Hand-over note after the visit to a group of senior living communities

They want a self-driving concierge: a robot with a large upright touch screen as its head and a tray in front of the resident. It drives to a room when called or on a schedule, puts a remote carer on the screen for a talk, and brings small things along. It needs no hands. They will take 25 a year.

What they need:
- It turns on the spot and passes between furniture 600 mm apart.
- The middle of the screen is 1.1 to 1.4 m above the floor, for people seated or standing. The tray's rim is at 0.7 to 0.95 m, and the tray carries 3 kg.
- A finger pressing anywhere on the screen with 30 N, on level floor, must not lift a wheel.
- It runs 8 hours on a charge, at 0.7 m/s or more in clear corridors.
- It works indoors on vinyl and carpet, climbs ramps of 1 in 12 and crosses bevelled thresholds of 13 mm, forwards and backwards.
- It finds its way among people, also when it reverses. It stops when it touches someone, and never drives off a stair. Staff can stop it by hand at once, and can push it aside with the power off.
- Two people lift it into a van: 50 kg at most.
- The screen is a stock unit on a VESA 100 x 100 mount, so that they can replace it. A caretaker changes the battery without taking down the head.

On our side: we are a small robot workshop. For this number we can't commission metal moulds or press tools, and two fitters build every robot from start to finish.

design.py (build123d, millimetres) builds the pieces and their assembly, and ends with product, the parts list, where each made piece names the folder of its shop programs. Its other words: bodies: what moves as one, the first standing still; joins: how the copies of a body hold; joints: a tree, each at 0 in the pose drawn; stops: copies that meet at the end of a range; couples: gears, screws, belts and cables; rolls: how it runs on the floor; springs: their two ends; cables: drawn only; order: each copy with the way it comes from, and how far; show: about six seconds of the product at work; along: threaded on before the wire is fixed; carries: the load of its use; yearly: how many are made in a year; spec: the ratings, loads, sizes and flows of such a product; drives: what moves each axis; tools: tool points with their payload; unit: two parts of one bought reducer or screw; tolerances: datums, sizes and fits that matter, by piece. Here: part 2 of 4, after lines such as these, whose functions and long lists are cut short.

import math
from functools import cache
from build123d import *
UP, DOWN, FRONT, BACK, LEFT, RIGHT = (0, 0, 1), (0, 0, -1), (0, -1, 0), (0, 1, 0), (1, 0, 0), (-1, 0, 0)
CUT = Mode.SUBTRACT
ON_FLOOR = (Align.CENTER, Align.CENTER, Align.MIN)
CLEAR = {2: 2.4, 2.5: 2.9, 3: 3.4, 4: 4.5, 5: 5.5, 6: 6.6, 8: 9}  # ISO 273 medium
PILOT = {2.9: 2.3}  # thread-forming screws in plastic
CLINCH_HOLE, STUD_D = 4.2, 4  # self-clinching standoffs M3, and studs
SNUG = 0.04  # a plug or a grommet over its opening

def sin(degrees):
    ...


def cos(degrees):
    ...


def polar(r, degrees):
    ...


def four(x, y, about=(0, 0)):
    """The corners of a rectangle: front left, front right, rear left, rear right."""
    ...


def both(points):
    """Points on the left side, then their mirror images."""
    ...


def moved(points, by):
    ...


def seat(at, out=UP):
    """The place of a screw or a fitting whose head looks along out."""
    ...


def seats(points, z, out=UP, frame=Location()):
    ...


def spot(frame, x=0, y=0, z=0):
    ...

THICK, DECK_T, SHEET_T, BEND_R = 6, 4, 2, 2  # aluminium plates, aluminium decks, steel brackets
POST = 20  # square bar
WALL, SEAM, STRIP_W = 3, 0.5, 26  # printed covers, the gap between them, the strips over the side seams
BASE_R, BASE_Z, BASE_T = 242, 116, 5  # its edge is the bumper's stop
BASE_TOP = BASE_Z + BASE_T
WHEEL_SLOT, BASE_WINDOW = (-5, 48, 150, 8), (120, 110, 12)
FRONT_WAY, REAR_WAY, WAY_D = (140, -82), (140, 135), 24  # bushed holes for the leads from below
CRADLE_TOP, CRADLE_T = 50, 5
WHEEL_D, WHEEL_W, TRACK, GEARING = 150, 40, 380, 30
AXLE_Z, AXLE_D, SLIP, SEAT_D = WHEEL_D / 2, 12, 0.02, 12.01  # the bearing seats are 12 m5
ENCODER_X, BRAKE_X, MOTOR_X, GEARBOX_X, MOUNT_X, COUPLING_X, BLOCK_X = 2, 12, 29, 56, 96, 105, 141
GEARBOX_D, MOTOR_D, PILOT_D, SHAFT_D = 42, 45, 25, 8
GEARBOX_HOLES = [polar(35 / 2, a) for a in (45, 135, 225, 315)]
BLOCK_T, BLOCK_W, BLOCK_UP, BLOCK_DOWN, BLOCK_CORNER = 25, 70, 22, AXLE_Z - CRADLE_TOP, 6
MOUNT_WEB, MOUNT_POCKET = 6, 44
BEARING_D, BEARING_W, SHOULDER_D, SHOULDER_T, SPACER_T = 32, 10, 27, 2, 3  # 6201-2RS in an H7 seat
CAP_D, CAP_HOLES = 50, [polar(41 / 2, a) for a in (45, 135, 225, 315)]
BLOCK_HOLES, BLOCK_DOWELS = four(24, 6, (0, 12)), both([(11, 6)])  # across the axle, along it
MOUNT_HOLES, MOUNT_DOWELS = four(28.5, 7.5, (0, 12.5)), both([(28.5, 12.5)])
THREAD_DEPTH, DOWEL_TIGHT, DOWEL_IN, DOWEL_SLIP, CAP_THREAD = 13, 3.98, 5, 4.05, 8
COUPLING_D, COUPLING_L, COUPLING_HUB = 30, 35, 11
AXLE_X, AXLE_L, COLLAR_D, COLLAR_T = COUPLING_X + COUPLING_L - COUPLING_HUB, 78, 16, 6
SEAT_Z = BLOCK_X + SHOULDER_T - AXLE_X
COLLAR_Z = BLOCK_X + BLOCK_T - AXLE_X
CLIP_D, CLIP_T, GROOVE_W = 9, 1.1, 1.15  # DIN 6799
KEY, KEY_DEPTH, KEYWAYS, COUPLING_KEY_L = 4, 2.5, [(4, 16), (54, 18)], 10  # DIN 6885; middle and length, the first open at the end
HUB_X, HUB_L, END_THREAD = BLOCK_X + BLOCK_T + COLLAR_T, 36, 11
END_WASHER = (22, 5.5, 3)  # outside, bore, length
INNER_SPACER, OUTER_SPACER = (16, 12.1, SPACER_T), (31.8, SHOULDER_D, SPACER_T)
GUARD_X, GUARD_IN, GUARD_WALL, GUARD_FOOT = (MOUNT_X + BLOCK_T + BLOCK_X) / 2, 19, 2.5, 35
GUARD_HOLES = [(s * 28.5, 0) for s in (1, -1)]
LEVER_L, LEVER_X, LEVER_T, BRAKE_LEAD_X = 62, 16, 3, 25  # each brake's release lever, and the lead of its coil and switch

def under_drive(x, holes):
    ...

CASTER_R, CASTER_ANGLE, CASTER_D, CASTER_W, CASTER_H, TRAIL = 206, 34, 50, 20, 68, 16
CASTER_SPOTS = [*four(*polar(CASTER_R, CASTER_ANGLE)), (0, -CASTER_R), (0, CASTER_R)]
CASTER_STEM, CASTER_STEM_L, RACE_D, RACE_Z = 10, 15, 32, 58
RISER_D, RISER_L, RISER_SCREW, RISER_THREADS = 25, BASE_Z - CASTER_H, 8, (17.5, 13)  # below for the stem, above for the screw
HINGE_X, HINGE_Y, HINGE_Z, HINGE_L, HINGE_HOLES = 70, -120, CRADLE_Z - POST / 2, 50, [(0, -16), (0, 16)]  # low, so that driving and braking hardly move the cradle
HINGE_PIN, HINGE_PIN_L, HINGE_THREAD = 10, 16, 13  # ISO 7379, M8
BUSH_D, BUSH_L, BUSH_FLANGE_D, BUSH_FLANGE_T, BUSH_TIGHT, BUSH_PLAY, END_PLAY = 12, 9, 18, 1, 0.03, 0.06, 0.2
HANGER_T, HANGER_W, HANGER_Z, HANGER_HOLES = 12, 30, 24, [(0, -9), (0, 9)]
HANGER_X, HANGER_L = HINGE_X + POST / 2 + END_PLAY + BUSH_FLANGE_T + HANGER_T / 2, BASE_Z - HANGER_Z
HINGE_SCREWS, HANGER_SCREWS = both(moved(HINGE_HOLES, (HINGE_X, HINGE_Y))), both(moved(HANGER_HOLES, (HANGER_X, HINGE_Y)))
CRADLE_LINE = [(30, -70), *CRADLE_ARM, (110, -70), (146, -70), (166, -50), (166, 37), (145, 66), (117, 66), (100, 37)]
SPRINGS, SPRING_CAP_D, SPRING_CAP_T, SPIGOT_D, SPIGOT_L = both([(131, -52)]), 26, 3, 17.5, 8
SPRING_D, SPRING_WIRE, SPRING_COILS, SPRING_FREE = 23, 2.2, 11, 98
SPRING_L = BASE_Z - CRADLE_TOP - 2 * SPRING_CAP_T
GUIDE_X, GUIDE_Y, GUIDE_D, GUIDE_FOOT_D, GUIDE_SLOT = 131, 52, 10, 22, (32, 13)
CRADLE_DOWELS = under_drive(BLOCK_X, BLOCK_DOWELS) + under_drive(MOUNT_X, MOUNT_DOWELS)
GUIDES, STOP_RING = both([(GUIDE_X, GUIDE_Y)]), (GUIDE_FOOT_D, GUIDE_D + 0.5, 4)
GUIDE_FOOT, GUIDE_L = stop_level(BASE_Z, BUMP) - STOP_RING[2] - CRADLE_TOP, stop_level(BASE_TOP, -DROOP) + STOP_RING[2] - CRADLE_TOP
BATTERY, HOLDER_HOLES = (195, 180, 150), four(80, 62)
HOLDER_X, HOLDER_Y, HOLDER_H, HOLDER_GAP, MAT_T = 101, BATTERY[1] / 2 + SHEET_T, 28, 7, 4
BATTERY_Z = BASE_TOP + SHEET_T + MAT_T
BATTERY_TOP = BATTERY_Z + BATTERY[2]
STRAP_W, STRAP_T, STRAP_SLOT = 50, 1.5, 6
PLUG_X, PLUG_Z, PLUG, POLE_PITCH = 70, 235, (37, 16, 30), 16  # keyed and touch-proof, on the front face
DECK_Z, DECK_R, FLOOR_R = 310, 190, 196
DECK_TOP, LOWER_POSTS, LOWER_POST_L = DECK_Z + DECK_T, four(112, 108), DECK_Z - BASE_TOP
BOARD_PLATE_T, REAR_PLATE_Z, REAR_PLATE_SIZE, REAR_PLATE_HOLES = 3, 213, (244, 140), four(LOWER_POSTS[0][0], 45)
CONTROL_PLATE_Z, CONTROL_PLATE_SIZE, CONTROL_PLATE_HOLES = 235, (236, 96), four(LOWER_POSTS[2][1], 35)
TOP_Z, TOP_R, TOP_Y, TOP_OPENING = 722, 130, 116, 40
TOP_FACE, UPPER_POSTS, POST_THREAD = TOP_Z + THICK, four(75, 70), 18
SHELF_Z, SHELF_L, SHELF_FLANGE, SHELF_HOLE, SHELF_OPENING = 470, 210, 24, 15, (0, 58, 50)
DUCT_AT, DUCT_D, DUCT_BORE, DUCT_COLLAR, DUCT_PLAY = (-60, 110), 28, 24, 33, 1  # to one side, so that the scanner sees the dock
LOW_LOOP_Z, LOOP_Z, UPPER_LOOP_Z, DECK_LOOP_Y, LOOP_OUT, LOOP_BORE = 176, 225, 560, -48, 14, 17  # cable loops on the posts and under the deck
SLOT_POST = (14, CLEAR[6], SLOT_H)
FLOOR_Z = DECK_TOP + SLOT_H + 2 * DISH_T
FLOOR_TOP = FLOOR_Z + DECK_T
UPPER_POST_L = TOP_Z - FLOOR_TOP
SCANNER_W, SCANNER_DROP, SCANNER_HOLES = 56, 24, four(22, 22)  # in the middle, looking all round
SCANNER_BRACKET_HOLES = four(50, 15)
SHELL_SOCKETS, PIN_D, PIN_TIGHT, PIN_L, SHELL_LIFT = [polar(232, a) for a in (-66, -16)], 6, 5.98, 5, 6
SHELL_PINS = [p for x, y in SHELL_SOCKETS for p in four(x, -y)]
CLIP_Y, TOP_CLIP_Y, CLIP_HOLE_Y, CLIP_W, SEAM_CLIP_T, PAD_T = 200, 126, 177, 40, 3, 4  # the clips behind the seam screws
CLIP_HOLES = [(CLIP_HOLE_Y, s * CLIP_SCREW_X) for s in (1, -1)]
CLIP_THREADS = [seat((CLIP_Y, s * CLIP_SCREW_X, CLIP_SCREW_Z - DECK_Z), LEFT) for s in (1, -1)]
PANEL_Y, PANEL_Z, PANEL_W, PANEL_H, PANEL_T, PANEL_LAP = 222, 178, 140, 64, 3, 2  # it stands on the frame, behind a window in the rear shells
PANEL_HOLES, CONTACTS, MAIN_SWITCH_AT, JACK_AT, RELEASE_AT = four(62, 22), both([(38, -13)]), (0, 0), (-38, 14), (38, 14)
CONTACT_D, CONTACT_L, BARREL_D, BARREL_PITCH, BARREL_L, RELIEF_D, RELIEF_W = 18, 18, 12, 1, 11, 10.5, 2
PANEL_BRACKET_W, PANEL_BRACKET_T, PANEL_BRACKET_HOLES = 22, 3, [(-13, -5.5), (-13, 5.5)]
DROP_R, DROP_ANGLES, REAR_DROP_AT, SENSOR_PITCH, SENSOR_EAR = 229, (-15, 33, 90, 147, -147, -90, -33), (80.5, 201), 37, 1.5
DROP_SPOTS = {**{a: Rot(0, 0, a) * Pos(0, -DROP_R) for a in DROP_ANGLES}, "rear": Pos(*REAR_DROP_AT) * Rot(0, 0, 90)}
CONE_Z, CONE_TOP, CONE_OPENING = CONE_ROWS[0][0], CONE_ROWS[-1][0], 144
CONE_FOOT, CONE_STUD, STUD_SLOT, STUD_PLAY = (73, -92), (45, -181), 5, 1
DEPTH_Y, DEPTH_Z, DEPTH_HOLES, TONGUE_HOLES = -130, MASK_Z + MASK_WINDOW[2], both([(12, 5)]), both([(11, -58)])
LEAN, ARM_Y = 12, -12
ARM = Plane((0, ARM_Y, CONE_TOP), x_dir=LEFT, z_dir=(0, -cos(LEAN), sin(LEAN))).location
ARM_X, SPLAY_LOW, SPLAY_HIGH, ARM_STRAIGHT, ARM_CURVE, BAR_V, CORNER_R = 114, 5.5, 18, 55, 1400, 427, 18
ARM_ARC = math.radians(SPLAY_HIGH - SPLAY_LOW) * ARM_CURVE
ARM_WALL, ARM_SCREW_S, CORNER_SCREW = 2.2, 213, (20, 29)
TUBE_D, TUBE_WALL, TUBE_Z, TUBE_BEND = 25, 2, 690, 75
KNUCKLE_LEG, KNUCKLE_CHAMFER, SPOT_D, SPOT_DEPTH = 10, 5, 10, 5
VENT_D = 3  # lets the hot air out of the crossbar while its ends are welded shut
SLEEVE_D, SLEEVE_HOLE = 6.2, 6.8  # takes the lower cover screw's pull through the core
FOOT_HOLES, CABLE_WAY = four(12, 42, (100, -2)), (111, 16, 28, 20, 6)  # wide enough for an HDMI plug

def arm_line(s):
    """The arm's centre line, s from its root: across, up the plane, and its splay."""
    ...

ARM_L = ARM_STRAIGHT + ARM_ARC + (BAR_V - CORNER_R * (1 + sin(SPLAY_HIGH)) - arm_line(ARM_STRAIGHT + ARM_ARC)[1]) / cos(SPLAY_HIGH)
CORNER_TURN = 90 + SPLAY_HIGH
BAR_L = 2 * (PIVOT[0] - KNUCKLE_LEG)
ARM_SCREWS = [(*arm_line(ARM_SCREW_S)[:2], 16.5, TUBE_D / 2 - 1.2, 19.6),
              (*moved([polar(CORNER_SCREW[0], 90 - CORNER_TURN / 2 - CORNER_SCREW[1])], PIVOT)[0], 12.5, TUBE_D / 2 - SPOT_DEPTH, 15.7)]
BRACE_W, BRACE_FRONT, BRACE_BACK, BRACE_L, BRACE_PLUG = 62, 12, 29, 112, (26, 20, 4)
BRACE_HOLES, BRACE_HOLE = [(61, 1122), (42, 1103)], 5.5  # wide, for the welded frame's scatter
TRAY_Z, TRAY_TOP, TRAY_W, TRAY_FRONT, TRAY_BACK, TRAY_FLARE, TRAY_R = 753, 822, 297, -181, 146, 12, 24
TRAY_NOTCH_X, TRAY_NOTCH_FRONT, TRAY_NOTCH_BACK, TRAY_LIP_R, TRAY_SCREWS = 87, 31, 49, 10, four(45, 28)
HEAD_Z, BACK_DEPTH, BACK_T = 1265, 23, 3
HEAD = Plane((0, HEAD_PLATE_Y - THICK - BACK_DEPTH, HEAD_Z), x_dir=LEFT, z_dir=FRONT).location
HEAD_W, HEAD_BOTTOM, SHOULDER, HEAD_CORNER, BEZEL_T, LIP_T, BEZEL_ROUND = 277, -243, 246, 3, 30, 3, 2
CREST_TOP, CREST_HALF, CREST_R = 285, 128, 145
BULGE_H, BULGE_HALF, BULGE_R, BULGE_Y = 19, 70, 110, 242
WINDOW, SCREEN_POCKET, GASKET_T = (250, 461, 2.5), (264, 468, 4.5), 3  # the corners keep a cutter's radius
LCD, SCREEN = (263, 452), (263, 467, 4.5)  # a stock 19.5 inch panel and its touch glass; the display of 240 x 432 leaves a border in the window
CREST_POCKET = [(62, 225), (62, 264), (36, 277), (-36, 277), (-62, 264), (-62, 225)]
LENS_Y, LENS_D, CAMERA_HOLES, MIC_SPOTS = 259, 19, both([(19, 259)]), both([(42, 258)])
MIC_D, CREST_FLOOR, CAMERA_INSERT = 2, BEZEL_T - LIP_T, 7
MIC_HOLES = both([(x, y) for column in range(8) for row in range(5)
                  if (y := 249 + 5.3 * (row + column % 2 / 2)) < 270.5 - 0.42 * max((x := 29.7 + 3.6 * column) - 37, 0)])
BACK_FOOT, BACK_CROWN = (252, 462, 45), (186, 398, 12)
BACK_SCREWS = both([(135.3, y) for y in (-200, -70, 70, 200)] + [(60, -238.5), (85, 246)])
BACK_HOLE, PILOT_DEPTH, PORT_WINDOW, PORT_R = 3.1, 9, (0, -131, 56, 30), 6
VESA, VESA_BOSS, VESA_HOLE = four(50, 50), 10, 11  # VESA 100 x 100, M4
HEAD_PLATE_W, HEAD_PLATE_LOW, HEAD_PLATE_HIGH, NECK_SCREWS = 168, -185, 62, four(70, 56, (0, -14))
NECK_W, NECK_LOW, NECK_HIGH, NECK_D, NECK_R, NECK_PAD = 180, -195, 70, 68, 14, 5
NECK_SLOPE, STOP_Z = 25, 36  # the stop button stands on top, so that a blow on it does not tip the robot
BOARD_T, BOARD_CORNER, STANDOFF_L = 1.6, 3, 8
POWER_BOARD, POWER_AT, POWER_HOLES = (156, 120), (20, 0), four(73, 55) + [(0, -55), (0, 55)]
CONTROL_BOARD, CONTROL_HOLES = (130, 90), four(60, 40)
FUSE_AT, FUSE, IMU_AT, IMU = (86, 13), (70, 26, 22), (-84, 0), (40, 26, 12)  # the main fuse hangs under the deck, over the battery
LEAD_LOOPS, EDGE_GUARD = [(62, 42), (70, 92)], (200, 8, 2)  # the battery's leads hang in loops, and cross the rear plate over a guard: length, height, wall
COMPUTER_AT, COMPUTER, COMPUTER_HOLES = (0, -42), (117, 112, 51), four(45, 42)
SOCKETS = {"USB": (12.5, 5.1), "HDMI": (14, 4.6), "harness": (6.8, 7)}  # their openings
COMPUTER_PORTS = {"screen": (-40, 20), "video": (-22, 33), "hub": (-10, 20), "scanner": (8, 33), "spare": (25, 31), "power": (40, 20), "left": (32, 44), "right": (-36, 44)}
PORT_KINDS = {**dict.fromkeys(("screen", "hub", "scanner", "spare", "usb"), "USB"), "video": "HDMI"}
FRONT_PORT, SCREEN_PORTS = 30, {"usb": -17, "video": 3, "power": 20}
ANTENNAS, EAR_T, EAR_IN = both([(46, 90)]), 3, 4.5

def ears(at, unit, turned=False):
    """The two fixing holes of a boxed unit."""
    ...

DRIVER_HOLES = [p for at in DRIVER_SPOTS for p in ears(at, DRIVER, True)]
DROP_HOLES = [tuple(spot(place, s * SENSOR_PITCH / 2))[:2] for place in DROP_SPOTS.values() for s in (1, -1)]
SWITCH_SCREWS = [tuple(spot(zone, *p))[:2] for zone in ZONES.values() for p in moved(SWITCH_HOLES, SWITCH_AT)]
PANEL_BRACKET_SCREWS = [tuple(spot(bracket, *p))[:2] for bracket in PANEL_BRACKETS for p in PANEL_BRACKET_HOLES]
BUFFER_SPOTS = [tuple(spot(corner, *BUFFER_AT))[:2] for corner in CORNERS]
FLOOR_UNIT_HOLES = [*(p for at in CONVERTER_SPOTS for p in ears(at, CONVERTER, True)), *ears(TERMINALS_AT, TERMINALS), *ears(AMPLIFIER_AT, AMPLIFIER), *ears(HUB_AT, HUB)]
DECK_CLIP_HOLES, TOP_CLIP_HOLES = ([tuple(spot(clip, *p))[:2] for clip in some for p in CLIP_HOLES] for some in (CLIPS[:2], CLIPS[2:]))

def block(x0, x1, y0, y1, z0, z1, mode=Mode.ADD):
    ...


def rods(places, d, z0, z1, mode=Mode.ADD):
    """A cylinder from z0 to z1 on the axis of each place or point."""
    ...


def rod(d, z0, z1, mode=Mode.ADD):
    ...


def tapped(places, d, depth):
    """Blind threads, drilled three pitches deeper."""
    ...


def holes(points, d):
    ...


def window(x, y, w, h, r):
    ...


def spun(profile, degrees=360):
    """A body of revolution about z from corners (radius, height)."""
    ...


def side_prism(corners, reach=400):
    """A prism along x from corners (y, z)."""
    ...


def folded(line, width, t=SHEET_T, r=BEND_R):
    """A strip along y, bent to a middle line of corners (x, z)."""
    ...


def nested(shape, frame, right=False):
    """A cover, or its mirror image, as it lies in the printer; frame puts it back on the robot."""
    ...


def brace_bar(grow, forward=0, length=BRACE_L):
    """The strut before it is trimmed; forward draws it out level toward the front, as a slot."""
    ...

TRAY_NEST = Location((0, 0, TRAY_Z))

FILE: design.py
def tray_body(inset):
    """The flared pan, notched round both arms."""
    low, high = TRAY_Z + inset, TRAY_TOP + inset
    with BuildPart() as part:
        for z in (low, high):
            narrow = 2 * (inset + (TRAY_TOP - z) * sin(TRAY_FLARE) / cos(TRAY_FLARE))
            with BuildSketch(Plane((0, (TRAY_FRONT + TRAY_BACK) / 2, z))):
                Rectangle(TRAY_W - narrow, TRAY_BACK - TRAY_FRONT - narrow)
        loft(ruled=True)
        fillet([e for e in part.edges() if e.center().Z < high - 1], TRAY_R - inset)
        with BuildSketch(Plane(ARM * Rot(-90, 0, 0)).offset(-30)):
            with Locations(*both([(TRAY_NOTCH_X + 50, (TRAY_NOTCH_BACK - TRAY_NOTCH_FRONT) / 2)])):
                RectangleRounded(100 + 2 * inset, TRAY_NOTCH_FRONT + TRAY_NOTCH_BACK + 2 * inset, 6 + inset)
        extrude(amount=140, mode=CUT)
        fillet([e for face in part.faces(Select.LAST) if abs(face.normal_at().Y) > 0.9 for e in face.edges()
                if abs(e.center().X) > TRAY_NOTCH_X + 10 and e.center().Z < high - 1], TRAY_LIP_R - inset)
    return part.part


def make_tray():
    with BuildPart() as part:
        add(tray_body(0))
        add(tray_body(WALL), mode=CUT)
        rods(TRAY_SCREWS, 16, TOP_FACE, TRAY_Z + 1)
        rods(four(*CONE_FOOT), 16, CONE_TOP + 0.6, TRAY_Z + 1)  # they take a hand's weight to the cone's feet
        rods(TRAY_SCREWS, CLEAR[4], TOP_FACE, TRAY_TOP, CUT)
        rods(TRAY_SCREWS, 8, TRAY_Z - 1, TRAY_TOP, CUT)
    return nested(part.part, TRAY_NEST)


# ---- Head ----
def ogee(half, rise, crown_r):
    """A crown that runs out level at half and falls by rise: the foot's radius, and where the two arcs meet."""
    radii = (half ** 2 + rise ** 2) / (2 * rise)
    return radii - crown_r, half * crown_r / radii, rise * crown_r / radii


def head_outline():
    foot_r, x, drop = ogee(CREST_HALF, CREST_TOP - SHOULDER, CREST_R)
    with BuildSketch() as outline:
        with BuildLine():
            FilletPolyline((-CREST_HALF, SHOULDER), (-HEAD_W / 2, SHOULDER), (-HEAD_W / 2, HEAD_BOTTOM), (HEAD_W / 2, HEAD_BOTTOM),
                           (HEAD_W / 2, SHOULDER), (CREST_HALF, SHOULDER), radius=HEAD_CORNER)
            RadiusArc((CREST_HALF, SHOULDER), (x, CREST_TOP - drop), foot_r)
            ThreePointArc((x, CREST_TOP - drop), (0, CREST_TOP), (-x, CREST_TOP - drop))
            RadiusArc((-x, CREST_TOP - drop), (-CREST_HALF, SHOULDER), foot_r)
        make_face()
    return outline.sketch


def bezel_pocket():
    with BuildSketch() as pocket:
        RectangleRounded(*SCREEN_POCKET)
        Polygon(*CREST_POCKET, align=None)
        fillet([v for v in pocket.vertices() if abs(v.X) < 100 and v.Y > 0], SCREEN_POCKET[2])
    return pocket.sketch


def make_bezel():
    """The frame of the screen, with the crest that swells forward round the camera and the microphones."""
    foot_r, x, drop = ogee(BULGE_HALF, BULGE_H, BULGE_R)
    top, floor = BEZEL_T + BULGE_H, CREST_FLOOR
    with BuildPart() as part:
        with BuildSketch(Plane((0, HEAD_BOTTOM, 0))):
            RectangleRounded(HEAD_W, CREST_TOP - HEAD_BOTTOM + 10, HEAD_CORNER, align=(Align.CENTER, Align.MIN))
        extrude(amount=BEZEL_T)
        fillet(part.faces().sort_by(Axis.Z)[-1].edges(), BEZEL_ROUND)
        with BuildSketch(Plane.XZ.offset(-BULGE_Y)):
            with BuildLine():
                RadiusArc((BULGE_HALF, BEZEL_T), (x, top - drop), foot_r)
                ThreePointArc((x, top - drop), (0, top), (-x, top - drop))
                RadiusArc((-x, top - drop), (-BULGE_HALF, BEZEL_T), foot_r)
                Polyline((-BULGE_HALF, BEZEL_T), (-BULGE_HALF, floor), (BULGE_HALF, floor), (BULGE_HALF, BEZEL_T))
            make_face()
        extrude(amount=BULGE_Y - CREST_TOP - 1)
        extrude(head_outline(), top + 1, dir=UP, mode=Mode.INTERSECT)
        extrude(bezel_pocket(), floor, dir=UP, mode=CUT)
        with BuildSketch():
            RectangleRounded(*WINDOW)
        extrude(amount=top, mode=CUT)
        rods([(0, LENS_Y)], LENS_D, 0, top + 1, CUT)
        rods(MIC_HOLES, MIC_D, 0, top + 1, CUT)
        rods(CAMERA_HOLES, 4, 0, floor + CAMERA_INSERT, CUT)
        rods(BACK_SCREWS, PILOT[2.9], 0, PILOT_DEPTH, CUT)
    return part.part


def back_swell(inset):
    """The raised middle of the head's back, or the room inside it; z runs backward."""
    shrink = lambda size: (size[0] - 0.56 * inset, size[1] - 0.56 * inset, size[2] - 0.28 * inset)
    with BuildPart() as part:
        for z, size in ((BACK_T, BACK_FOOT), (BACK_DEPTH, BACK_CROWN)):
            with BuildSketch(Plane.XY.offset(z - inset)):
                RectangleRounded(*shrink(size))
        loft(ruled=True)
    return part.part


def make_head_back():
    """A formed pan that closes the head."""
    with BuildPart() as part:
        extrude(head_outline(), BACK_T, dir=UP)
        add(back_swell(0))
        add(back_swell(BACK_T), mode=CUT)
        rods(BACK_SCREWS, BACK_HOLE, -1, BACK_T + 1, CUT)
        rods(VESA, VESA_HOLE, 0, BACK_DEPTH + 1, CUT)
        with BuildSketch(Plane((*PORT_WINDOW[:2], 0))):
            RectangleRounded(*PORT_WINDOW[2:], PORT_R)
        extrude(amount=BACK_DEPTH + 1, mode=CUT)
    return part.part


def make_screen_gasket():
    """Foam between the bezel's lip and the glass."""
    with BuildPart() as part:
        with BuildSketch():
            RectangleRounded(*SCREEN)
            RectangleRounded(*WINDOW, mode=CUT)
        extrude(amount=GASKET_T)
    return part.part


NECK = HEAD * Location((0, 0, -BACK_DEPTH), (0, 180, 0))  # on the head's back, z backward


def neck_top(z):
    return NECK_HIGH + (NECK_D - z) * sin(NECK_SLOPE) / cos(NECK_SLOPE)


STOP_SEAT = Location((0, neck_top(STOP_Z), STOP_Z), (NECK_SLOPE - 90, 0, 0))


def make_neck_cover():
    """Covers the head plate, the crossbar and the plugs, and carries the stop button."""
    bar = spot(NECK.inverse() * ARM, 0, BAR_V)
    slot = NECK.inverse() * ARM * brace_bar(0.6, forward=60, length=BRACE_L + 5)
    with BuildPart() as part:
        add(side_prism([(NECK_LOW, 0.3), (neck_top(0.3), 0.3), (NECK_HIGH, NECK_D), (NECK_LOW, NECK_D)], NECK_W / 2))
        fillet([e for e in part.edges() if e.center().Z > 1], NECK_R)
        offset(amount=-WALL, openings=part.faces().sort_by(Axis.Z)[0])
        block(-NECK_W, NECK_W, bar.Y - TUBE_D / 2 - 1, bar.Y + TUBE_D / 2 + 1, 0, bar.Z + TUBE_D / 2 + 1, CUT)
        add([slot, slot.mirror(Plane.YZ)], mode=CUT)
        rods(NECK_SCREWS, 12, THICK, NECK_D - 1)
        rods(NECK_SCREWS, CLEAR[4], 0, NECK_D, CUT)
        rods(NECK_SCREWS, 8, THICK + NECK_PAD, NECK_D + 1, CUT)
        rods([STOP_SEAT], 22.3, -WALL - 1, 1, CUT)  # 22 mm panel hole
    return part.part


# ---- Plates ----
def make_base_plate():
    with BuildPart() as part:
        with BuildSketch():
            Circle(BASE_R)
            window(0, 0, *BASE_WINDOW)
            for side in (1, -1):
                window(side * TRACK / 2, *WHEEL_SLOT)
            for y in (HOLDER_Y + STRAP_SLOT / 2, -(BATTERY[1] + STRAP_SLOT) / 2):
                window(0, y, STRAP_W + STRAP_SLOT, STRAP_SLOT, 2)
            with Locations(*GUIDES):
                SlotOverall(*GUIDE_SLOT, rotation=90, mode=CUT)
            with Locations(*DROP_SPOTS.values()):
                window(0, 0, 30.5, 14, 0.5)
            holes(both([FRONT_WAY, REAR_WAY]), WAY_D)
            holes(LOWER_POSTS + HANGER_SCREWS, CLEAR[6])
            holes(SHELL_PINS, PIN_TIGHT)
            holes(CASTER_SPOTS, CLEAR[RISER_SCREW])
            holes(SPRINGS + HOLDER_HOLES, 5)
            holes(BUFFER_SPOTS + PANEL_BRACKET_SCREWS, 4)
            holes(DRIVER_HOLES + DROP_HOLES + SWITCH_SCREWS, 3)
        extrude(amount=BASE_T)
    return part.part


def make_cradle():
    """Carries both drives; its two arms reach forward to the hinges."""
    with BuildPart() as part:
        with BuildSketch() as outline:
            Polygon(*CRADLE_LINE, *[(-x, y) for x, y in CRADLE_LINE[::-1]], align=None)
            fillet(outline.vertices(), 4)
            holes([*under_drive(BLOCK_X, BLOCK_HOLES), *HINGE_SCREWS, *GUIDES], CLEAR[6])
            holes(under_drive(MOUNT_X, MOUNT_HOLES), CLEAR[5])
            holes(CRADLE_DOWELS, DOWEL_SLIP)
            holes(SPRINGS, 5)
            holes(under_drive(GUARD_X, GUARD_HOLES), 3)
        extrude(amount=CRADLE_T)
    return part.part


def make_scanner_deck():
    with BuildPart() as part:
        with BuildSketch():
            Circle(DECK_R)
            window(0, 0, SCANNER_W + 4, SCANNER_W + 4, 3)
            holes([DUCT_AT], DUCT_D + 0.4)
            holes(LOWER_POSTS, CLEAR[6])
            holes(SCANNER_BRACKET_HOLES + DECK_CLIP_HOLES + ears(FUSE_AT, FUSE, True), 3)
        extrude(amount=DECK_T)
    return part.part


def make_torso_floor():
    with BuildPart() as part:
        with BuildSketch():
            Circle(FLOOR_R)
            holes([DUCT_AT], DUCT_D + 0.4)
            holes(LOWER_POSTS + UPPER_POSTS, CLEAR[6])
            holes(four(*CONE_STUD), STUD_D)
            holes(FLOOR_UNIT_HOLES, 3)
        extrude(amount=DECK_T)
    return part.part


def make_top_plate():
    with BuildPart() as part:
        with BuildSketch():
            with Locations((0, -3)):
                Circle(TOP_R)
            Rectangle(400, 2 * TOP_Y, mode=Mode.INTERSECT)
            for side in (1, -1):
                window(side * (ARM_X + 10), 0, 58, 56, 6)
            holes([(0, 0)], TOP_OPENING)
            holes(UPPER_POSTS + both(FOOT_HOLES), CLEAR[6])
            holes(four(*CONE_FOOT), STUD_D)
            holes(TONGUE_HOLES + TRAY_SCREWS, 4)
            holes(TOP_CLIP_HOLES, 3)
        extrude(amount=THICK)
    return part.part


def board_plate(size, post_holes, board_holes, unit_holes=()):
    with BuildPart() as part:
        with BuildSketch():
            RectangleRounded(*size, 6)
            holes(post_holes, CLEAR[4])
            holes(board_holes, CLINCH_HOLE)
            if unit_holes:
                holes(unit_holes, 3)
        extrude(amount=BOARD_PLATE_T)
    return part.part


def make_control_plate():
    return board_plate(CONTROL_PLATE_SIZE, CONTROL_PLATE_HOLES, CONTROL_HOLES, ears(IMU_AT, IMU, True))


def make_rear_plate():
    return board_plate(REAR_PLATE_SIZE, REAR_PLATE_HOLES, moved(POWER_HOLES, POWER_AT))


def make_service_panel():
    with BuildPart() as part:
        with BuildSketch():
            RectangleRounded(PANEL_W, PANEL_H, 2)
            holes(PANEL_HOLES, CLEAR[3])
            holes([MAIN_SWITCH_AT], 20.3)
            holes([JACK_AT], 8.3)
            holes([RELEASE_AT, *CONTACTS], BARREL_D + 0.3)
        extrude(amount=PANEL_T)
    return part.part


def bare_board(size, screw_holes):
    with BuildPart() as part:
        with BuildSketch():
            RectangleRounded(*size, BOARD_CORNER)
            holes(screw_holes, 3.2)
        extrude(amount=BOARD_T)
    return part.part


def make_power_board():
    """Branch fuses, the charging diodes, the two stop relays with their latches, and the brakes' switches."""
    return bare_board(POWER_BOARD, POWER_HOLES)


def make_control_board():
    """Reads the encoders, the low sensors and the battery's voltage, and commands the motor drivers."""
    return bare_board(CONTROL_BOARD, CONTROL_HOLES)


# ---- Bent brackets: the middle line of the sheet ----
PANEL_BRACKET_LINE = [(-32, PANEL_BRACKET_T / 2), (-PANEL_BRACKET_T / 2, PANEL_BRACKET_T / 2), (-PANEL_BRACKET_T / 2, PANEL_Z + PANEL_H / 2 - 3 - BASE_TOP)]
HOLDER_LINE = [(1 - HOLDER_X, HOLDER_H), (1 - HOLDER_X, 1), (HOLDER_X - 1, 1), (HOLDER_X - 1, HOLDER_H)]
HOLDER_BACK = [(HOLDER_GAP - HOLDER_Y, 1), (HOLDER_Y - 1, 1), (HOLDER_Y - 1, HOLDER_H)]
SCANNER_LINE = [(-60, -1), (-35, -1), (-35, -SCANNER_DROP - 1), (35, -SCANNER_DROP - 1), (35, -1), (60, -1)]
SHELF_X = UPPER_POSTS[0][0] - POST / 2
SHELF_LINE = [(1 - SHELF_X, -SHELF_FLANGE), (1 - SHELF_X, -1), (SHELF_X - 1, -1), (SHELF_X - 1, -SHELF_FLANGE)]
CLIP_LINE = [(CLIP_HOLE_Y - 10, -SEAM_CLIP_T / 2), (CLIP_Y - SEAM_CLIP_T / 2, -SEAM_CLIP_T / 2), (CLIP_Y - SEAM_CLIP_T / 2, -20)]
DEPTH_LINE, DEPTH_W = [(48, -1), (-DEPTH_Y - 1, -1), (-DEPTH_Y - 1, 20)], 40


def make_panel_bracket():
    with BuildPart() as part:
        add(folded(PANEL_BRACKET_LINE, PANEL_BRACKET_W, PANEL_BRACKET_T, PANEL_BRACKET_T))
        rods(PANEL_BRACKET_HOLES, CLEAR[4], 0, PANEL_BRACKET_T, CUT)
        rods([seat((0, 0, PANEL_Z + y - BASE_TOP), LEFT) for _, y in PANEL_HOLES[::2]], 3, -PANEL_BRACKET_T, 0, CUT)
    return part.part


def make_battery_holder():
    """Open at the front, where the battery slides in between the posts."""
    with BuildPart() as part:
        add(folded(HOLDER_LINE, 2 * (HOLDER_Y - HOLDER_GAP)))
        add(folded(HOLDER_BACK, 2 * (HOLDER_X - HOLDER_GAP)), rotation=(0, 0, 90))
        rods(HOLDER_HOLES, CLEAR[5], 0, SHEET_T, CUT)
    return part.part


def make_battery_mat():
    with BuildPart() as part:
        with BuildSketch():
            RectangleRounded(2 * (HOLDER_X - HOLDER_GAP), 2 * (HOLDER_Y - HOLDER_GAP), 5)
            holes(HOLDER_HOLES, 12)
        extrude(amount=MAT_T)
    return part.part


def make_scanner_bracket():
    with BuildPart() as part:
        add(folded(SCANNER_LINE, SCANNER_W))
        rods(SCANNER_BRACKET_HOLES, CLEAR[3], -SHEET_T, 0, CUT)
        rods(SCANNER_HOLES, CLEAR[3], -40, 0, CUT)
    return part.part

def make_shelf():
    with BuildPart() as part:
        add(folded(SHELF_LINE, SHELF_L))
        rods([SHELF_OPENING[:2]], SHELF_OPENING[2], -SHEET_T, 0, CUT)
        rods(moved(COMPUTER_HOLES, COMPUTER_AT), CLEAR[3], -SHEET_T, 0, CUT)
        rods(ANTENNAS, CLEAR[6], -SHEET_T, 0, CUT)
        rods([seat((0, y, -SHELF_HOLE), LEFT) for _, y in UPPER_POSTS[::2]], CLEAR[4], -100, 100, CUT)
    return part.part


def make_seam_clip():
    """Takes the two small screws beside a middle seam."""
    with BuildPart() as part:
        add(folded(CLIP_LINE, CLIP_W, SEAM_CLIP_T, SEAM_CLIP_T))
        rods(CLIP_HOLES, CLEAR[3], -SEAM_CLIP_T, 0, CUT)
        rods(CLIP_THREADS, 2.5, -SEAM_CLIP_T, 0, CUT)
    return part.part


def make_camera_bracket():
    with BuildPart() as part:
        add(folded(DEPTH_LINE, DEPTH_W))
        rods([(-y, x) for x, y in TONGUE_HOLES], CLEAR[4], -SHEET_T, 0, CUT)
        rods([seat((-DEPTH_Y, x, DEPTH_Z + y - TOP_Z), LEFT) for x, y in DEPTH_HOLES], CLEAR[3], -SHEET_T, 0, CUT)
    return part.part


# ---- Posts and turned pieces ----
LOWER_POST_HOLES = [*(seat((0, POST / 2, REAR_PLATE_Z + y - BASE_TOP), BACK) for _, y in REAR_PLATE_HOLES[::2]),
                    *(seat((POST / 2, 0, CONTROL_PLATE_Z + y - BASE_TOP), LEFT) for _, y in CONTROL_PLATE_HOLES[::2])]
UPPER_POST_HOLE, POST_SIDE_THREAD = SHELF_Z - SHELF_HOLE - FLOOR_TOP, 11


def ends(length):
    return [seat((0, 0, 0), DOWN), seat((0, 0, length))]


def make_lower_post():
    with BuildPart() as part:
        Box(POST, POST, LOWER_POST_L, align=ON_FLOOR)
        tapped(ends(LOWER_POST_L), 6, POST_THREAD)
        tapped(LOWER_POST_HOLES, 4, POST_SIDE_THREAD)
    return part.part


def make_upper_post():
    with BuildPart() as part:
        Box(POST, POST, UPPER_POST_L, align=ON_FLOOR)
        tapped(ends(UPPER_POST_L), 6, POST_THREAD)
        rods([seat((0, 0, UPPER_POST_HOLE), LEFT)], CLEAR[4], -POST, POST, CUT)
    return part.part


def make_hinge_block():
    """Under an arm of the cradle; it takes the hinge pin."""
    with BuildPart() as part:
        Box(POST, HINGE_L, POST)
        rods([seat((0, 0, 0), LEFT)], 8, -POST, POST, CUT)
        rods(HINGE_HOLES, 6, -POST, POST, CUT)
    return part.part


def make_hanger():
    """Hangs from the base plate, and holds a hinge's bush."""
    with BuildPart() as part:
        Box(HANGER_T, HANGER_W, HANGER_L, align=ON_FLOOR)
        rods([seat((0, 0, HINGE_Z - HANGER_Z), LEFT)], BUSH_D, -HANGER_T, HANGER_T, CUT)
        tapped(seats(HANGER_HOLES, HANGER_L), 6, POST_THREAD)
    return part.part


def ring(outside, bore, length):
    with BuildPart() as part:
        rod(outside, 0, length)
        rod(bore, 0, length, CUT)
    return part.part


def make_slot_post():
    return ring(*SLOT_POST)


def make_inner_spacer():
    return ring(*INNER_SPACER)


def make_outer_spacer():
    return ring(*OUTER_SPACER)


def make_end_washer():
    return ring(*END_WASHER)


def make_stop_ring():
    return ring(*STOP_RING)


def make_spring():
    return ring(SPRING_D, SPRING_D - 2 * SPRING_WIRE, SPRING_L)


# Outlines of turned pieces: radius and height, from one end to the other
LEAD = 0.5
GUIDE_R = GUIDE_D / 2
GUIDE_LINE = [(GUIDE_FOOT_D / 2 - LEAD, 0), (GUIDE_FOOT_D / 2, LEAD), (GUIDE_FOOT_D / 2, GUIDE_FOOT), (GUIDE_R, GUIDE_FOOT), (GUIDE_R, GUIDE_L - LEAD), (GUIDE_R - LEAD, GUIDE_L)]
SPRING_CAP_LINE = [(SPRING_CAP_D / 2, 0), (SPRING_CAP_D / 2, SPRING_CAP_T), (SPIGOT_D / 2, SPRING_CAP_T), (SPIGOT_D / 2, SPRING_CAP_T + SPIGOT_L - 1), (SPIGOT_D / 2 - 1, SPRING_CAP_T + SPIGOT_L)]
BARREL_LINE = [(BARREL_D / 2 - 0.8, -BARREL_L), (BARREL_D / 2, 0.8 - BARREL_L), (BARREL_D / 2, 0)]
RISER_LINE = [(RISER_D / 2 - LEAD, 0), (RISER_D / 2, LEAD), (RISER_D / 2, RISER_L - LEAD), (RISER_D / 2 - LEAD, RISER_L)]
CONTACT_LINE = [(CONTACT_D / 2, 0), (CONTACT_D / 2, CONTACT_L - 2), (CONTACT_D / 2 - 2, CONTACT_L)]
SLIP_R = (AXLE_D - SLIP) / 2
AXLE_LINE = [(SLIP_R - LEAD, 0), (SLIP_R, LEAD), (SLIP_R, SEAT_Z - 1), (SEAT_D / 2, SEAT_Z - 0.5), (SEAT_D / 2, COLLAR_Z), (COLLAR_D / 2, COLLAR_Z),
             (COLLAR_D / 2, COLLAR_Z + COLLAR_T), (SLIP_R, COLLAR_Z + COLLAR_T), (SLIP_R, AXLE_L - LEAD), (SLIP_R - LEAD, AXLE_L)]
GUIDE_THREAD, CONTACT_THREAD = 12, 10.5


def turned(line):
    return spun([(0, line[0][1]), *line, (0, line[-1][1])])


def make_guide_pin():
    """It stands on the cradle and passes a slot in the base plate; a rubber ring below and one above the plate end the travel."""
    with BuildPart() as part:
        add(turned(GUIDE_LINE))
        tapped(ends(GUIDE_L)[:1], 6, POST_THREAD)
        tapped(ends(GUIDE_L)[1:], 5, GUIDE_THREAD)
    return part.part


def make_caster_riser():
    """Takes a caster's stem, and is screwed under the base plate."""
    with BuildPart() as part:
        add(turned(RISER_LINE))
        for end, d, depth in zip(ends(RISER_L), (CASTER_STEM, RISER_SCREW), RISER_THREADS):
            tapped([end], d, depth)
    return part.part


def make_spring_cap():
    """Seats one end of a spring."""
    with BuildPart() as part:
        add(turned(SPRING_CAP_LINE))
        rod(CLEAR[5], 0, SPRING_CAP_T + SPIGOT_L, CUT)
    return part.part


def make_dock_contact():
    with BuildPart() as part:
        add(turned(BARREL_LINE + CONTACT_LINE))
        add(Pos(0, 0, -RELIEF_W) * ring(CONTACT_D, RELIEF_D, RELIEF_W), mode=CUT)
        tapped([seat((0, 0, -BARREL_L), DOWN)], 5, CONTACT_THREAD)
    return part.part


def make_cable_duct():
    """Leads the cables across the slot, and keeps them off the plates' edges."""
    gap = FLOOR_Z - DECK_TOP
    with BuildPart() as part:
        rod(DUCT_D, 0, gap + 2 * DECK_T)
        chamfer(part.edges().filter_by(GeomType.CIRCLE), LEAD)
        rod(DUCT_COLLAR, DECK_T, DECK_T + gap - DUCT_PLAY)
        rod(DUCT_BORE, 0, gap + 2 * DECK_T, CUT)
    return part.part


# ---- Drive ----
def block_outline():
    with BuildSketch() as outline:
        with Locations((0, (BLOCK_UP - BLOCK_DOWN) / 2)):
            Rectangle(BLOCK_W, BLOCK_UP + BLOCK_DOWN)
        fillet(outline.vertices().group_by(Axis.Y)[-1], BLOCK_CORNER)
    return outline.sketch


def underneath(points):
    return [seat((across, -BLOCK_DOWN, along), FRONT) for across, along in points]


def make_bearing_block():
    with BuildPart() as part:
        extrude(block_outline(), BLOCK_T)
        rod(SHOULDER_D, 0, BLOCK_T, CUT)
        rod(BEARING_D, SHOULDER_T, BLOCK_T, CUT)
        add(spun([(0, BLOCK_T - LEAD), (BEARING_D / 2, BLOCK_T - LEAD), (BEARING_D / 2 + LEAD, BLOCK_T), (0, BLOCK_T)]), mode=CUT)
        tapped(seats(CAP_HOLES, BLOCK_T), 3, CAP_THREAD)
        tapped(underneath(BLOCK_HOLES), 6, THREAD_DEPTH)
        rods(underneath(BLOCK_DOWELS), DOWEL_TIGHT, 0, -DOWEL_IN - 1, CUT)
    return part.part


def mount_pocket():
    """Open at the top, for the key of the coupling's set screw."""
    with BuildSketch() as pocket:
        with Locations((0, MOUNT_POCKET / 2)):
            SlotCenterToCenter(MOUNT_POCKET, MOUNT_POCKET, rotation=90)
    return pocket.sketch


def make_motor_mount():
    with BuildPart() as part:
        extrude(block_outline(), BLOCK_T)
        extrude(Pos(0, 0, MOUNT_WEB) * mount_pocket(), BLOCK_T, mode=CUT)
        rod(PILOT_D, 0, BLOCK_T, CUT)
        rods(GEARBOX_HOLES, CLEAR[4], 0, BLOCK_T, CUT)
        tapped(underneath(MOUNT_HOLES), 5, THREAD_DEPTH)
        rods(underneath(MOUNT_DOWELS), DOWEL_TIGHT, 0, -DOWEL_IN - 1, CUT)
    return part.part


def make_bearing_cap():
    with BuildPart() as part:
        with BuildSketch():
            Circle(CAP_D / 2)
            holes([(0, 0)], SHOULDER_D)
            holes(CAP_HOLES, CLEAR[3])
        extrude(amount=SHEET_T)
    return part.part


def make_coupling_guard():
    """Keeps carpet fibre and fingers off the coupling; its roof reaches into the motor mount."""
    half, wide, top = BLOCK_X - GUARD_X - 0.5, GUARD_IN + GUARD_WALL, BLOCK_DOWN + BLOCK_UP
    with BuildPart() as part:
        block(-half, half, -wide, wide, 0, top)
        block(MOUNT_X + MOUNT_WEB + 0.5 - GUARD_X, half, -wide, wide, top - GUARD_WALL, top)
        block(-half, half, -GUARD_FOOT, GUARD_FOOT, 0, EAR_T)
        block(-half, half, -GUARD_IN, GUARD_IN, 0, top - GUARD_WALL, CUT)
        rods([(along, across) for across, along in GUARD_HOLES], CLEAR[3], 0, EAR_T, CUT)
    return part.part


def key_seat(middle):
    """The floor of a keyway: x along the axle, z outward."""
    return Plane((0, AXLE_D / 2 - KEY_DEPTH, middle), x_dir=UP, z_dir=BACK)


def make_axle():
    with BuildPart() as part:
        add(turned(AXLE_LINE))
        add(Pos(0, 0, SEAT_Z - GROOVE_W) * ring(COLLAR_D, CLIP_D, GROOVE_W), mode=CUT)
        for middle, length in KEYWAYS:
            with BuildSketch(key_seat(middle)):
                SlotOverall(length, KEY)
            extrude(amount=KEY, mode=CUT)
        tapped(ends(AXLE_L)[1:], 5, END_THREAD)
    return part.part


# ---- The welded frame of the arms ----
TUBE_ROOT = spot(ARM, ARM_X)
TUBE_PLACE = Location((ARM_X, ARM_Y, TUBE_Z))
ARM_WAY = spot(ARM, *arm_line(1)[:2]) - TUBE_ROOT
TUBE_KINK = ARM_WAY.get_angle(Vector(UP))
TUBE_SETBACK = TUBE_BEND * math.tan(math.radians(TUBE_KINK / 2))


@cache
def arm_core():
    """Upright through its foot, then bent into the arms' plane and rolled outward."""
    along = lambda s: spot(ARM, *arm_line(s)[:2])
    with BuildPart() as part:
        with BuildLine() as path:
            upright = Line(TUBE_PLACE.position, TUBE_ROOT - Vector(0, 0, TUBE_SETBACK))
            TangentArc(upright @ 1, along(TUBE_SETBACK), tangent=UP)
            Line(along(TUBE_SETBACK), along(ARM_STRAIGHT))
            ThreePointArc(along(ARM_STRAIGHT), along(ARM_STRAIGHT + ARM_ARC / 2), along(ARM_STRAIGHT + ARM_ARC))
            Line(along(ARM_STRAIGHT + ARM_ARC), along(ARM_L - KNUCKLE_LEG))
        with BuildSketch(Plane(TUBE_PLACE)):
            Circle(TUBE_D / 2)
            Circle(TUBE_D / 2 - TUBE_WALL, mode=CUT)
        sweep(path=path.wire())
        rods([ARM * Pos(*ARM_SCREWS[0][:2])], SLEEVE_HOLE, -TUBE_D, TUBE_D, CUT)
    return part.part


def make_arm_core_left():
    return nested(arm_core(), TUBE_PLACE)


def make_arm_core_right():
    return nested(arm_core(), TUBE_PLACE, right=True)


VENT = seat((-TUBE_D / 2, 0, BAR_L / 2), RIGHT)  # under the neck cover, away from the head plate


def make_crossbar():
    with BuildPart() as part:
        add(ring(TUBE_D, TUBE_D - 2 * TUBE_WALL, BAR_L))
        rods([VENT], VENT_D, -TUBE_D / 2, 0, CUT)
    return part.part


KNUCKLE_HOLES = [polar(CORNER_SCREW[0], s * CORNER_SCREW[1]) for s in (1, -1)]


def knuckle_outline():
    half, inner, outer = CORNER_TURN / 2, CORNER_R - TUBE_D / 2, CORNER_R + TUBE_D / 2
    at = lambda r, side, leg=0: Vector(polar(r, side * half)) + Vector(polar(leg, side * (half + 90)))
    with BuildSketch() as outline:
        with BuildLine():
            for r in (inner, outer):
                ThreePointArc(at(r, -1), (r, 0), at(r, 1))
            for side in (1, -1):
                Polyline(at(inner, side), at(inner, side, KNUCKLE_LEG), at(outer, side, KNUCKLE_LEG), at(outer, side))
        make_face()
    return outline.sketch


def make_knuckle():
    """Joins an arm core to the crossbar, round a corner too tight for the tube."""
    with BuildPart() as part:
        extrude(knuckle_outline(), TUBE_D / 2, both=True)
        rim = part.faces().filter_by(Axis.Z).edges()
        chamfer([e for e in rim if e.geom_type == GeomType.CIRCLE or e.length < TUBE_D - 1], KNUCKLE_CHAMFER)
        rods(KNUCKLE_HOLES, SPOT_D, TUBE_D / 2 - SPOT_DEPTH, TUBE_D, CUT)
        rods(KNUCKLE_HOLES, CLEAR[4], -TUBE_D, TUBE_D, CUT)
    return part.part


def make_arm_foot():
    with BuildPart() as part:
        with BuildSketch() as outline:
            Polygon((78, -54), (122, -54), (131, -30), (131, 26), (122, 50), (78, 50), align=None)
            fillet(outline.vertices(), 8)
            holes([(ARM_X, ARM_Y)], TUBE_D + 0.3)
            window(*CABLE_WAY)
            holes(FOOT_HOLES, CLEAR[6])
        extrude(amount=THICK)
    return part.part


def make_head_plate():
    with BuildPart() as part:
        with BuildSketch():
            with Locations((0, (HEAD_PLATE_LOW + HEAD_PLATE_HIGH) / 2)):
                RectangleRounded(HEAD_PLATE_W, HEAD_PLATE_HIGH - HEAD_PLATE_LOW, 12)
            window(*PORT_WINDOW, PORT_R)
            window(0, 0, 110, 72, 12)
            holes(VESA, CLEAR[4])
            holes(NECK_SCREWS + both([(x, z - HEAD_Z) for x, z in BRACE_HOLES]), 4)
        extrude(amount=THICK)
    return part.part


# ---- Bought units ----
ROTOR_SHAFT, CARRIER_X = 5, 76
GEARMOTOR = "planetary gearbox 42 mm 30:1 with flat brushless motor 24 V 60 W 3000 rpm, spring-applied brake 24 V 4 W 0.3 N m with release lever and lever switch, and encoder 5 V 500 lines A and B"


def make_gearbox():
    with BuildPart() as part:
        rod(GEARBOX_D, GEARBOX_X, MOUNT_X)
        rod(PILOT_D - SLIP, MOUNT_X, MOUNT_X + 2)
        rod(ROTOR_SHAFT + 0.06, GEARBOX_X, CARRIER_X, CUT)
        rod(28, GEARBOX_X + 4, MOUNT_X - 10, CUT)
        rod(SHAFT_D + 0.06, CARRIER_X, MOUNT_X + 2, CUT)
        rods(GEARBOX_HOLES, 4, MOUNT_X - 8, MOUNT_X, CUT)
    return part.part


def make_gearbox_shaft():
    with BuildPart() as part:
        rod(27, CARRIER_X, MOUNT_X - 10.1)
        rod(SHAFT_D, CARRIER_X, COUPLING_X + COUPLING_HUB)
        block(-1.5, 1.5, 0, SHAFT_D / 2 + 1.2, COUPLING_X + 1, COUPLING_X + COUPLING_HUB - 1)
    return part.part


def make_motor_stator():
    with BuildPart() as part:
        rod(MOTOR_D, MOTOR_X, GEARBOX_X)
        chamfer(part.edges().filter_by(GeomType.CIRCLE), 1)
        rod(27, MOTOR_X + 3, GEARBOX_X - 3, CUT)
        rod(ROTOR_SHAFT + 0.06, MOTOR_X, GEARBOX_X, CUT)
    return part.part


def make_motor_rotor():
    """With the sun gear, the brake disc and the encoder's wheel on its shaft."""
    with BuildPart() as part:
        rod(ROTOR_SHAFT, ENCODER_X + 2, CARRIER_X - 0.5)
        rod(26, MOTOR_X + 3.1, GEARBOX_X - 3.1)
        rod(9, GEARBOX_X + 5, CARRIER_X - 0.5)
        rod(30, BRAKE_X + 3.5, BRAKE_X + 5.5)
        rod(22, ENCODER_X + 4.5, ENCODER_X + 5.5)
    return part.part


def make_brake():
    """Its lever, drawn away from the motor, frees the disc and opens the switch beside it."""
    with BuildPart() as part:
        rod(40, BRAKE_X, MOTOR_X)
        block(18, LEVER_L + 4, -4, 4, LEVER_X, LEVER_X + LEVER_T)
        block(18, 30, -6, 6, BRAKE_LEAD_X - 4, BRAKE_LEAD_X + 3)
        rods([(LEVER_L, 0)], 2, LEVER_X, LEVER_X + LEVER_T, CUT)
        rod(31, BRAKE_X + 3.3, BRAKE_X + 5.7, CUT)
        rod(ROTOR_SHAFT + 1, BRAKE_X, MOTOR_X, CUT)
    return part.part


def make_encoder():
    with BuildPart() as part:
        rod(30, ENCODER_X, BRAKE_X)
        block(-19, 19, -6, 6, ENCODER_X + 1, BRAKE_X - 1)
        rod(24, ENCODER_X + 1.5, BRAKE_X - 2, CUT)
        rod(ROTOR_SHAFT + 1, BRAKE_X - 2, BRAKE_X, CUT)
    return part.part


def jaws(angles, z0, z1, mode=Mode.ADD):
    for a in angles:
        add(Rot(0, 0, a - 22.5) * spun([(8, z0), (COUPLING_D / 2, z0), (COUPLING_D / 2, z1), (8, z1)], 45), mode=mode)


def coupling_hub(bore, key, key_top, z0, angles):
    with BuildPart() as part:
        rod(COUPLING_D, z0, z0 + COUPLING_HUB)
        jaws(angles, COUPLING_HUB + (z0 > 0), COUPLING_L - COUPLING_HUB - (z0 == 0))
        rod(bore, z0, z0 + COUPLING_HUB, CUT)
        block(-key / 2, key / 2, 0, key_top + 0.2, z0, z0 + COUPLING_HUB, CUT)
        rods([seat((0, 0, z0 + COUPLING_HUB / 2), BACK)], 4, 0, COUPLING_D, CUT)
    return part.part


KEY_TOPS = (SHAFT_D / 2 + 1.2, AXLE_D / 2 - KEY_DEPTH + KEY)


def make_motor_hub():
    return coupling_hub(SHAFT_D, 3, KEY_TOPS[0], 0, (0, 180))


def make_axle_hub():
    return coupling_hub(AXLE_D, KEY, KEY_TOPS[1], COUPLING_L - COUPLING_HUB, (90, 270))


def make_spider():
    with BuildPart() as part:
        rod(16, COUPLING_HUB, COUPLING_L - COUPLING_HUB)
        jaws((45, 135, 225, 315), COUPLING_HUB + 1, COUPLING_L - COUPLING_HUB - 1)
        rod(10, 0, COUPLING_L, CUT)
    return part.part


def make_wheel():
    rim = WHEEL_D / 2 - 10
    with BuildPart() as part:
        add(spun([(AXLE_D / 2, -HUB_L / 2), (13, -HUB_L / 2), (15, -4), (rim - 5, -4), (rim - 4, -WHEEL_W / 2), (rim, -WHEEL_W / 2),
                  (rim, WHEEL_W / 2), (rim - 4, WHEEL_W / 2), (rim - 5, 4), (15, 4), (13, HUB_L / 2), (AXLE_D / 2, HUB_L / 2)]))
        block(-KEY / 2, KEY / 2, 0, KEY_TOPS[1] + 0.3, -HUB_L / 2, HUB_L / 2, CUT)
        rods([polar(39, a) for a in range(0, 360, 60)], 24, -5, 5, CUT)
    return part.part


def make_tyre():
    with BuildPart() as part:
        Cylinder(WHEEL_D / 2, WHEEL_W)
        fillet(part.edges().filter_by(GeomType.CIRCLE), 6)
        Cylinder(WHEEL_D / 2 - 10, WHEEL_W, mode=CUT)
    return part.part


def make_key(length, ends=SlotOverall):
    with BuildPart() as part:
        with BuildSketch():
            ends(length, KEY)
        extrude(amount=KEY)
    return part.part


def make_clip():
    with BuildPart() as part:
        with BuildSketch():
            Circle(18.5 / 2)
            holes([(0, 0)], CLIP_D)
            Polygon((0, -3.8), (3, -3.8), (10, -4.1), (10, 4.1), (3, 3.8), (0, 3.8), align=None, mode=CUT)
        extrude(amount=CLIP_T)
    return part.part


def make_hinge_bush():
    return spun([((HINGE_PIN + BUSH_PLAY) / 2, -BUSH_FLANGE_T), (BUSH_FLANGE_D / 2, -BUSH_FLANGE_T), (BUSH_FLANGE_D / 2, 0), ((BUSH_D + BUSH_TIGHT) / 2, 0),
                 ((BUSH_D + BUSH_TIGHT) / 2, BUSH_L - BUSH_FLANGE_T - LEAD), (BUSH_D / 2 - LEAD, BUSH_L - BUSH_FLANGE_T), ((HINGE_PIN + BUSH_PLAY) / 2, BUSH_L - BUSH_FLANGE_T)])


def make_hinge_pin():
    """A shoulder screw; its shoulder bears on z = 0."""
    with BuildPart() as part:
        add(turned([(3.2, -HINGE_THREAD), (4, 0.8 - HINGE_THREAD), (4, 0), (HINGE_PIN / 2 - LEAD, 0), (HINGE_PIN / 2, LEAD), (HINGE_PIN / 2, HINGE_PIN_L),
                    (8, HINGE_PIN_L), (8, HINGE_PIN_L + 6), (7, HINGE_PIN_L + 7)]))
        hexagon(5, HINGE_PIN_L + 3, HINGE_PIN_L + 7, CUT)
    return part.part


def make_caster_stem():
    """The upper race, with flats for a spanner and the threaded stem."""
    with BuildPart() as part:
        rod(RACE_D, RACE_Z + 0.1, RACE_Z + 5)
        hexagon(17, RACE_Z + 5, CASTER_H)
        add(turned([(CASTER_STEM / 2, CASTER_H), (CASTER_STEM / 2, CASTER_H + CASTER_STEM_L - 1), (CASTER_STEM / 2 - 1, CASTER_H + CASTER_STEM_L)]))
        rod(8.06, RACE_Z, RACE_Z + 8, CUT)
    return part.part


def make_caster_fork():
    axle, inside = seat((0, TRAIL, CASTER_D / 2), LEFT), CASTER_W / 2 + 1
    with BuildPart() as part:
        with BuildSketch(Plane.YZ) as cheek:
            Polygon((-10, RACE_Z - 3), (TRAIL - 5, 18), (TRAIL + 8, 18), (TRAIL + 4, 44), (12, RACE_Z - 3), align=None)
            fillet(cheek.vertices().group_by(Axis.Y)[0], 5)
        extrude(amount=inside + 2, both=True)
        block(-inside, inside, -50, 60, 0, RACE_Z - 5, CUT)
        rod(RACE_D, RACE_Z - 5, RACE_Z)
        rod(8, RACE_Z, RACE_Z + 7.9)
        rods([axle], 6, -inside - 3, inside + 3)
    return part.part


def make_caster_wheel():
    with BuildPart() as part:
        Cylinder(CASTER_D / 2, CASTER_W)
        fillet(part.edges().filter_by(GeomType.CIRCLE), 7)
        Cylinder(7, CASTER_W + 1.6)
        Cylinder(3.04, 2 * CASTER_W, mode=CUT)
    return part.part


def make_battery():
    """With the shroud of its socket on the front face."""
    front = -BATTERY[1] / 2
    with BuildPart() as part:
        Box(*BATTERY, align=ON_FLOOR)
        fillet(part.edges().filter_by(Axis.Z), 8)
        with Locations((PLUG_X, front - PLUG[1] / 2, PLUG_Z - BATTERY_Z)):
            Box(*PLUG, align=(Align.CENTER, Align.CENTER, Align.MAX))
            Box(PLUG[0] - 5, PLUG[1] - 5, 30, mode=CUT)
    return part.part


def make_battery_plug():
    with BuildPart() as part:
        Box(*PLUG, align=ON_FLOOR)
        Box(PLUG[0] - 5 + SNUG, PLUG[1] - 5 + SNUG, 29)
    return part.part


def make_battery_strap():
    """Drawn tight round the battery and through the base plate, its ends lapped at the front."""
    front, top = -BATTERY[1] / 2, BATTERY_TOP - BASE_Z
    with BuildPart() as part:
        with BuildSketch(Plane.YZ) as band:
            Polygon((front, 0), (HOLDER_Y, 0), (HOLDER_Y, BASE_T + HOLDER_H), (-front, top), (front, top), align=None)
            bundle = band.face()
            offset(amount=STRAP_T)
            add(bundle, mode=CUT)
        extrude(amount=STRAP_W / 2, both=True)
        block(-STRAP_W / 2, STRAP_W / 2, front - 2 * STRAP_T, front - 1, 30, 140)
    return part.part


def make_cable_loop():
    """It stands on z = 0, and the cables pass along y; they are pressed in through its slit."""
    middle = [seat((0, 0, LOOP_OUT), BACK)]
    with BuildPart() as part:
        Box(19, 19, 3, align=ON_FLOOR)
        block(-4, 4, -4, 4, 0, LOOP_OUT)
        rods(middle, LOOP_BORE + 3, -4, 4)
        rods(middle, LOOP_BORE, -5, 5, CUT)
        block(-1, 1, -5, 5, LOOP_OUT, 2 * LOOP_OUT, CUT)
    return part.part


def make_edge_guard():
    """It is pushed over a plate's edge, which lies along x at y = 0."""
    length, height, wall = EDGE_GUARD
    half = (BOARD_PLATE_T - SNUG) / 2
    with BuildPart() as part:
        block(-length / 2, length / 2, wall - height, wall, -half - wall, half + wall)
        fillet(part.edges().filter_by(Axis.X).group_by(Axis.Y)[-1], wall + 1)
        block(-length, length, -height, 0, -half, half, CUT)
    return part.part


def sockets(places, kind="harness"):
    """Shrouds for the plugs; those of the harness are keyed."""
    w, h = SOCKETS[kind]
    with Locations(*[place * Pos(0, 0, 1.5) for place in places]):
        Box(w + 1.8, h + 3, 5)
    with Locations(*[place * Pos(0, 0, 2.5) for place in places]):
        Box(w, h, 5, mode=CUT)
    if kind == "harness":
        with Locations(*[place * Pos(0, 4, 2.5) for place in places]):
            Box(2, 4, 5, mode=CUT)


def boxed_unit(size, plugs=None, kind="harness", fins=0):
    """A cased unit with a fixing ear at each end, and sockets on its top."""
    length, width, height = size
    with BuildPart() as part:
        with BuildSketch():
            RectangleRounded(length, width, 3)
            holes(ears((0, 0), size), CLEAR[3])
        extrude(amount=EAR_T)
        Box(length - 4 * EAR_IN, width, height, align=ON_FLOOR)
        for k in range(fins):
            x = (k - (fins - 1) / 2) * 6
            block(x - 1.5, x + 1.5, -width, width, height - 4, height, CUT)
        for name, (x, y) in (plugs or {}).items():
            sockets([Pos(x, y, height)], "USB" if name == "usb" else kind)
    return part.part


def make_computer():
    with BuildPart() as part:
        Box(*COMPUTER, align=ON_FLOOR)
        fillet(part.edges().filter_by(Axis.Z), 10)
        rods(COMPUTER_HOLES, 3, 0, 6, CUT)
        for side in (1, -1):
            for y in range(-30, 31, 6):
                block(side * (COMPUTER[0] / 2 - 2), side * COMPUTER[0], y - 1.5, y + 1.5, 12, 40, CUT)
        for name, (x, z) in COMPUTER_PORTS.items():
            sockets([Location((x, COMPUTER[1] / 2, z), (-90, 0, 0))], PORT_KINDS.get(name, "harness"))
        sockets([Location((0, -COMPUTER[1] / 2, FRONT_PORT), (90, 0, 0))], "USB")
    return part.part


def make_antenna():
    with BuildPart() as part:
        add(spun([(0, -9), (3, -9), (3, 0), (5.5, 0), (5.5, 25), (4, 32), (3.5, 100), (0, 101)]))
    return part.part


def make_scanner():
    with BuildPart() as part:
        Box(SCANNER_W, SCANNER_W, 28, align=ON_FLOOR)
        fillet(part.edges().filter_by(Axis.Z), 3)
        add(spun([(0, 28), (27, 28), (27, 31), (26, 49), (24, 51), (0, 51)]))
        rods(SCANNER_HOLES, 3, 0, 6, CUT)
    return part.part


def make_range_sensor():
    with BuildPart() as part:
        with BuildSketch(Plane.XY.offset(-SENSOR_EAR)):
            SlotOverall(44.5, 7.5)
            holes(both([(SENSOR_PITCH / 2, 0)]), 3.2)
        extrude(amount=SENSOR_EAR)
        block(-14.75, 14.75, -6.5, 6.5, -SENSOR_EAR, 6.5)
        block(-14.75, 14.75, -4.2, 4.2, 0, 12)
        block(-4, 4, -2.5, 2.5, -6, 0)
    return part.part
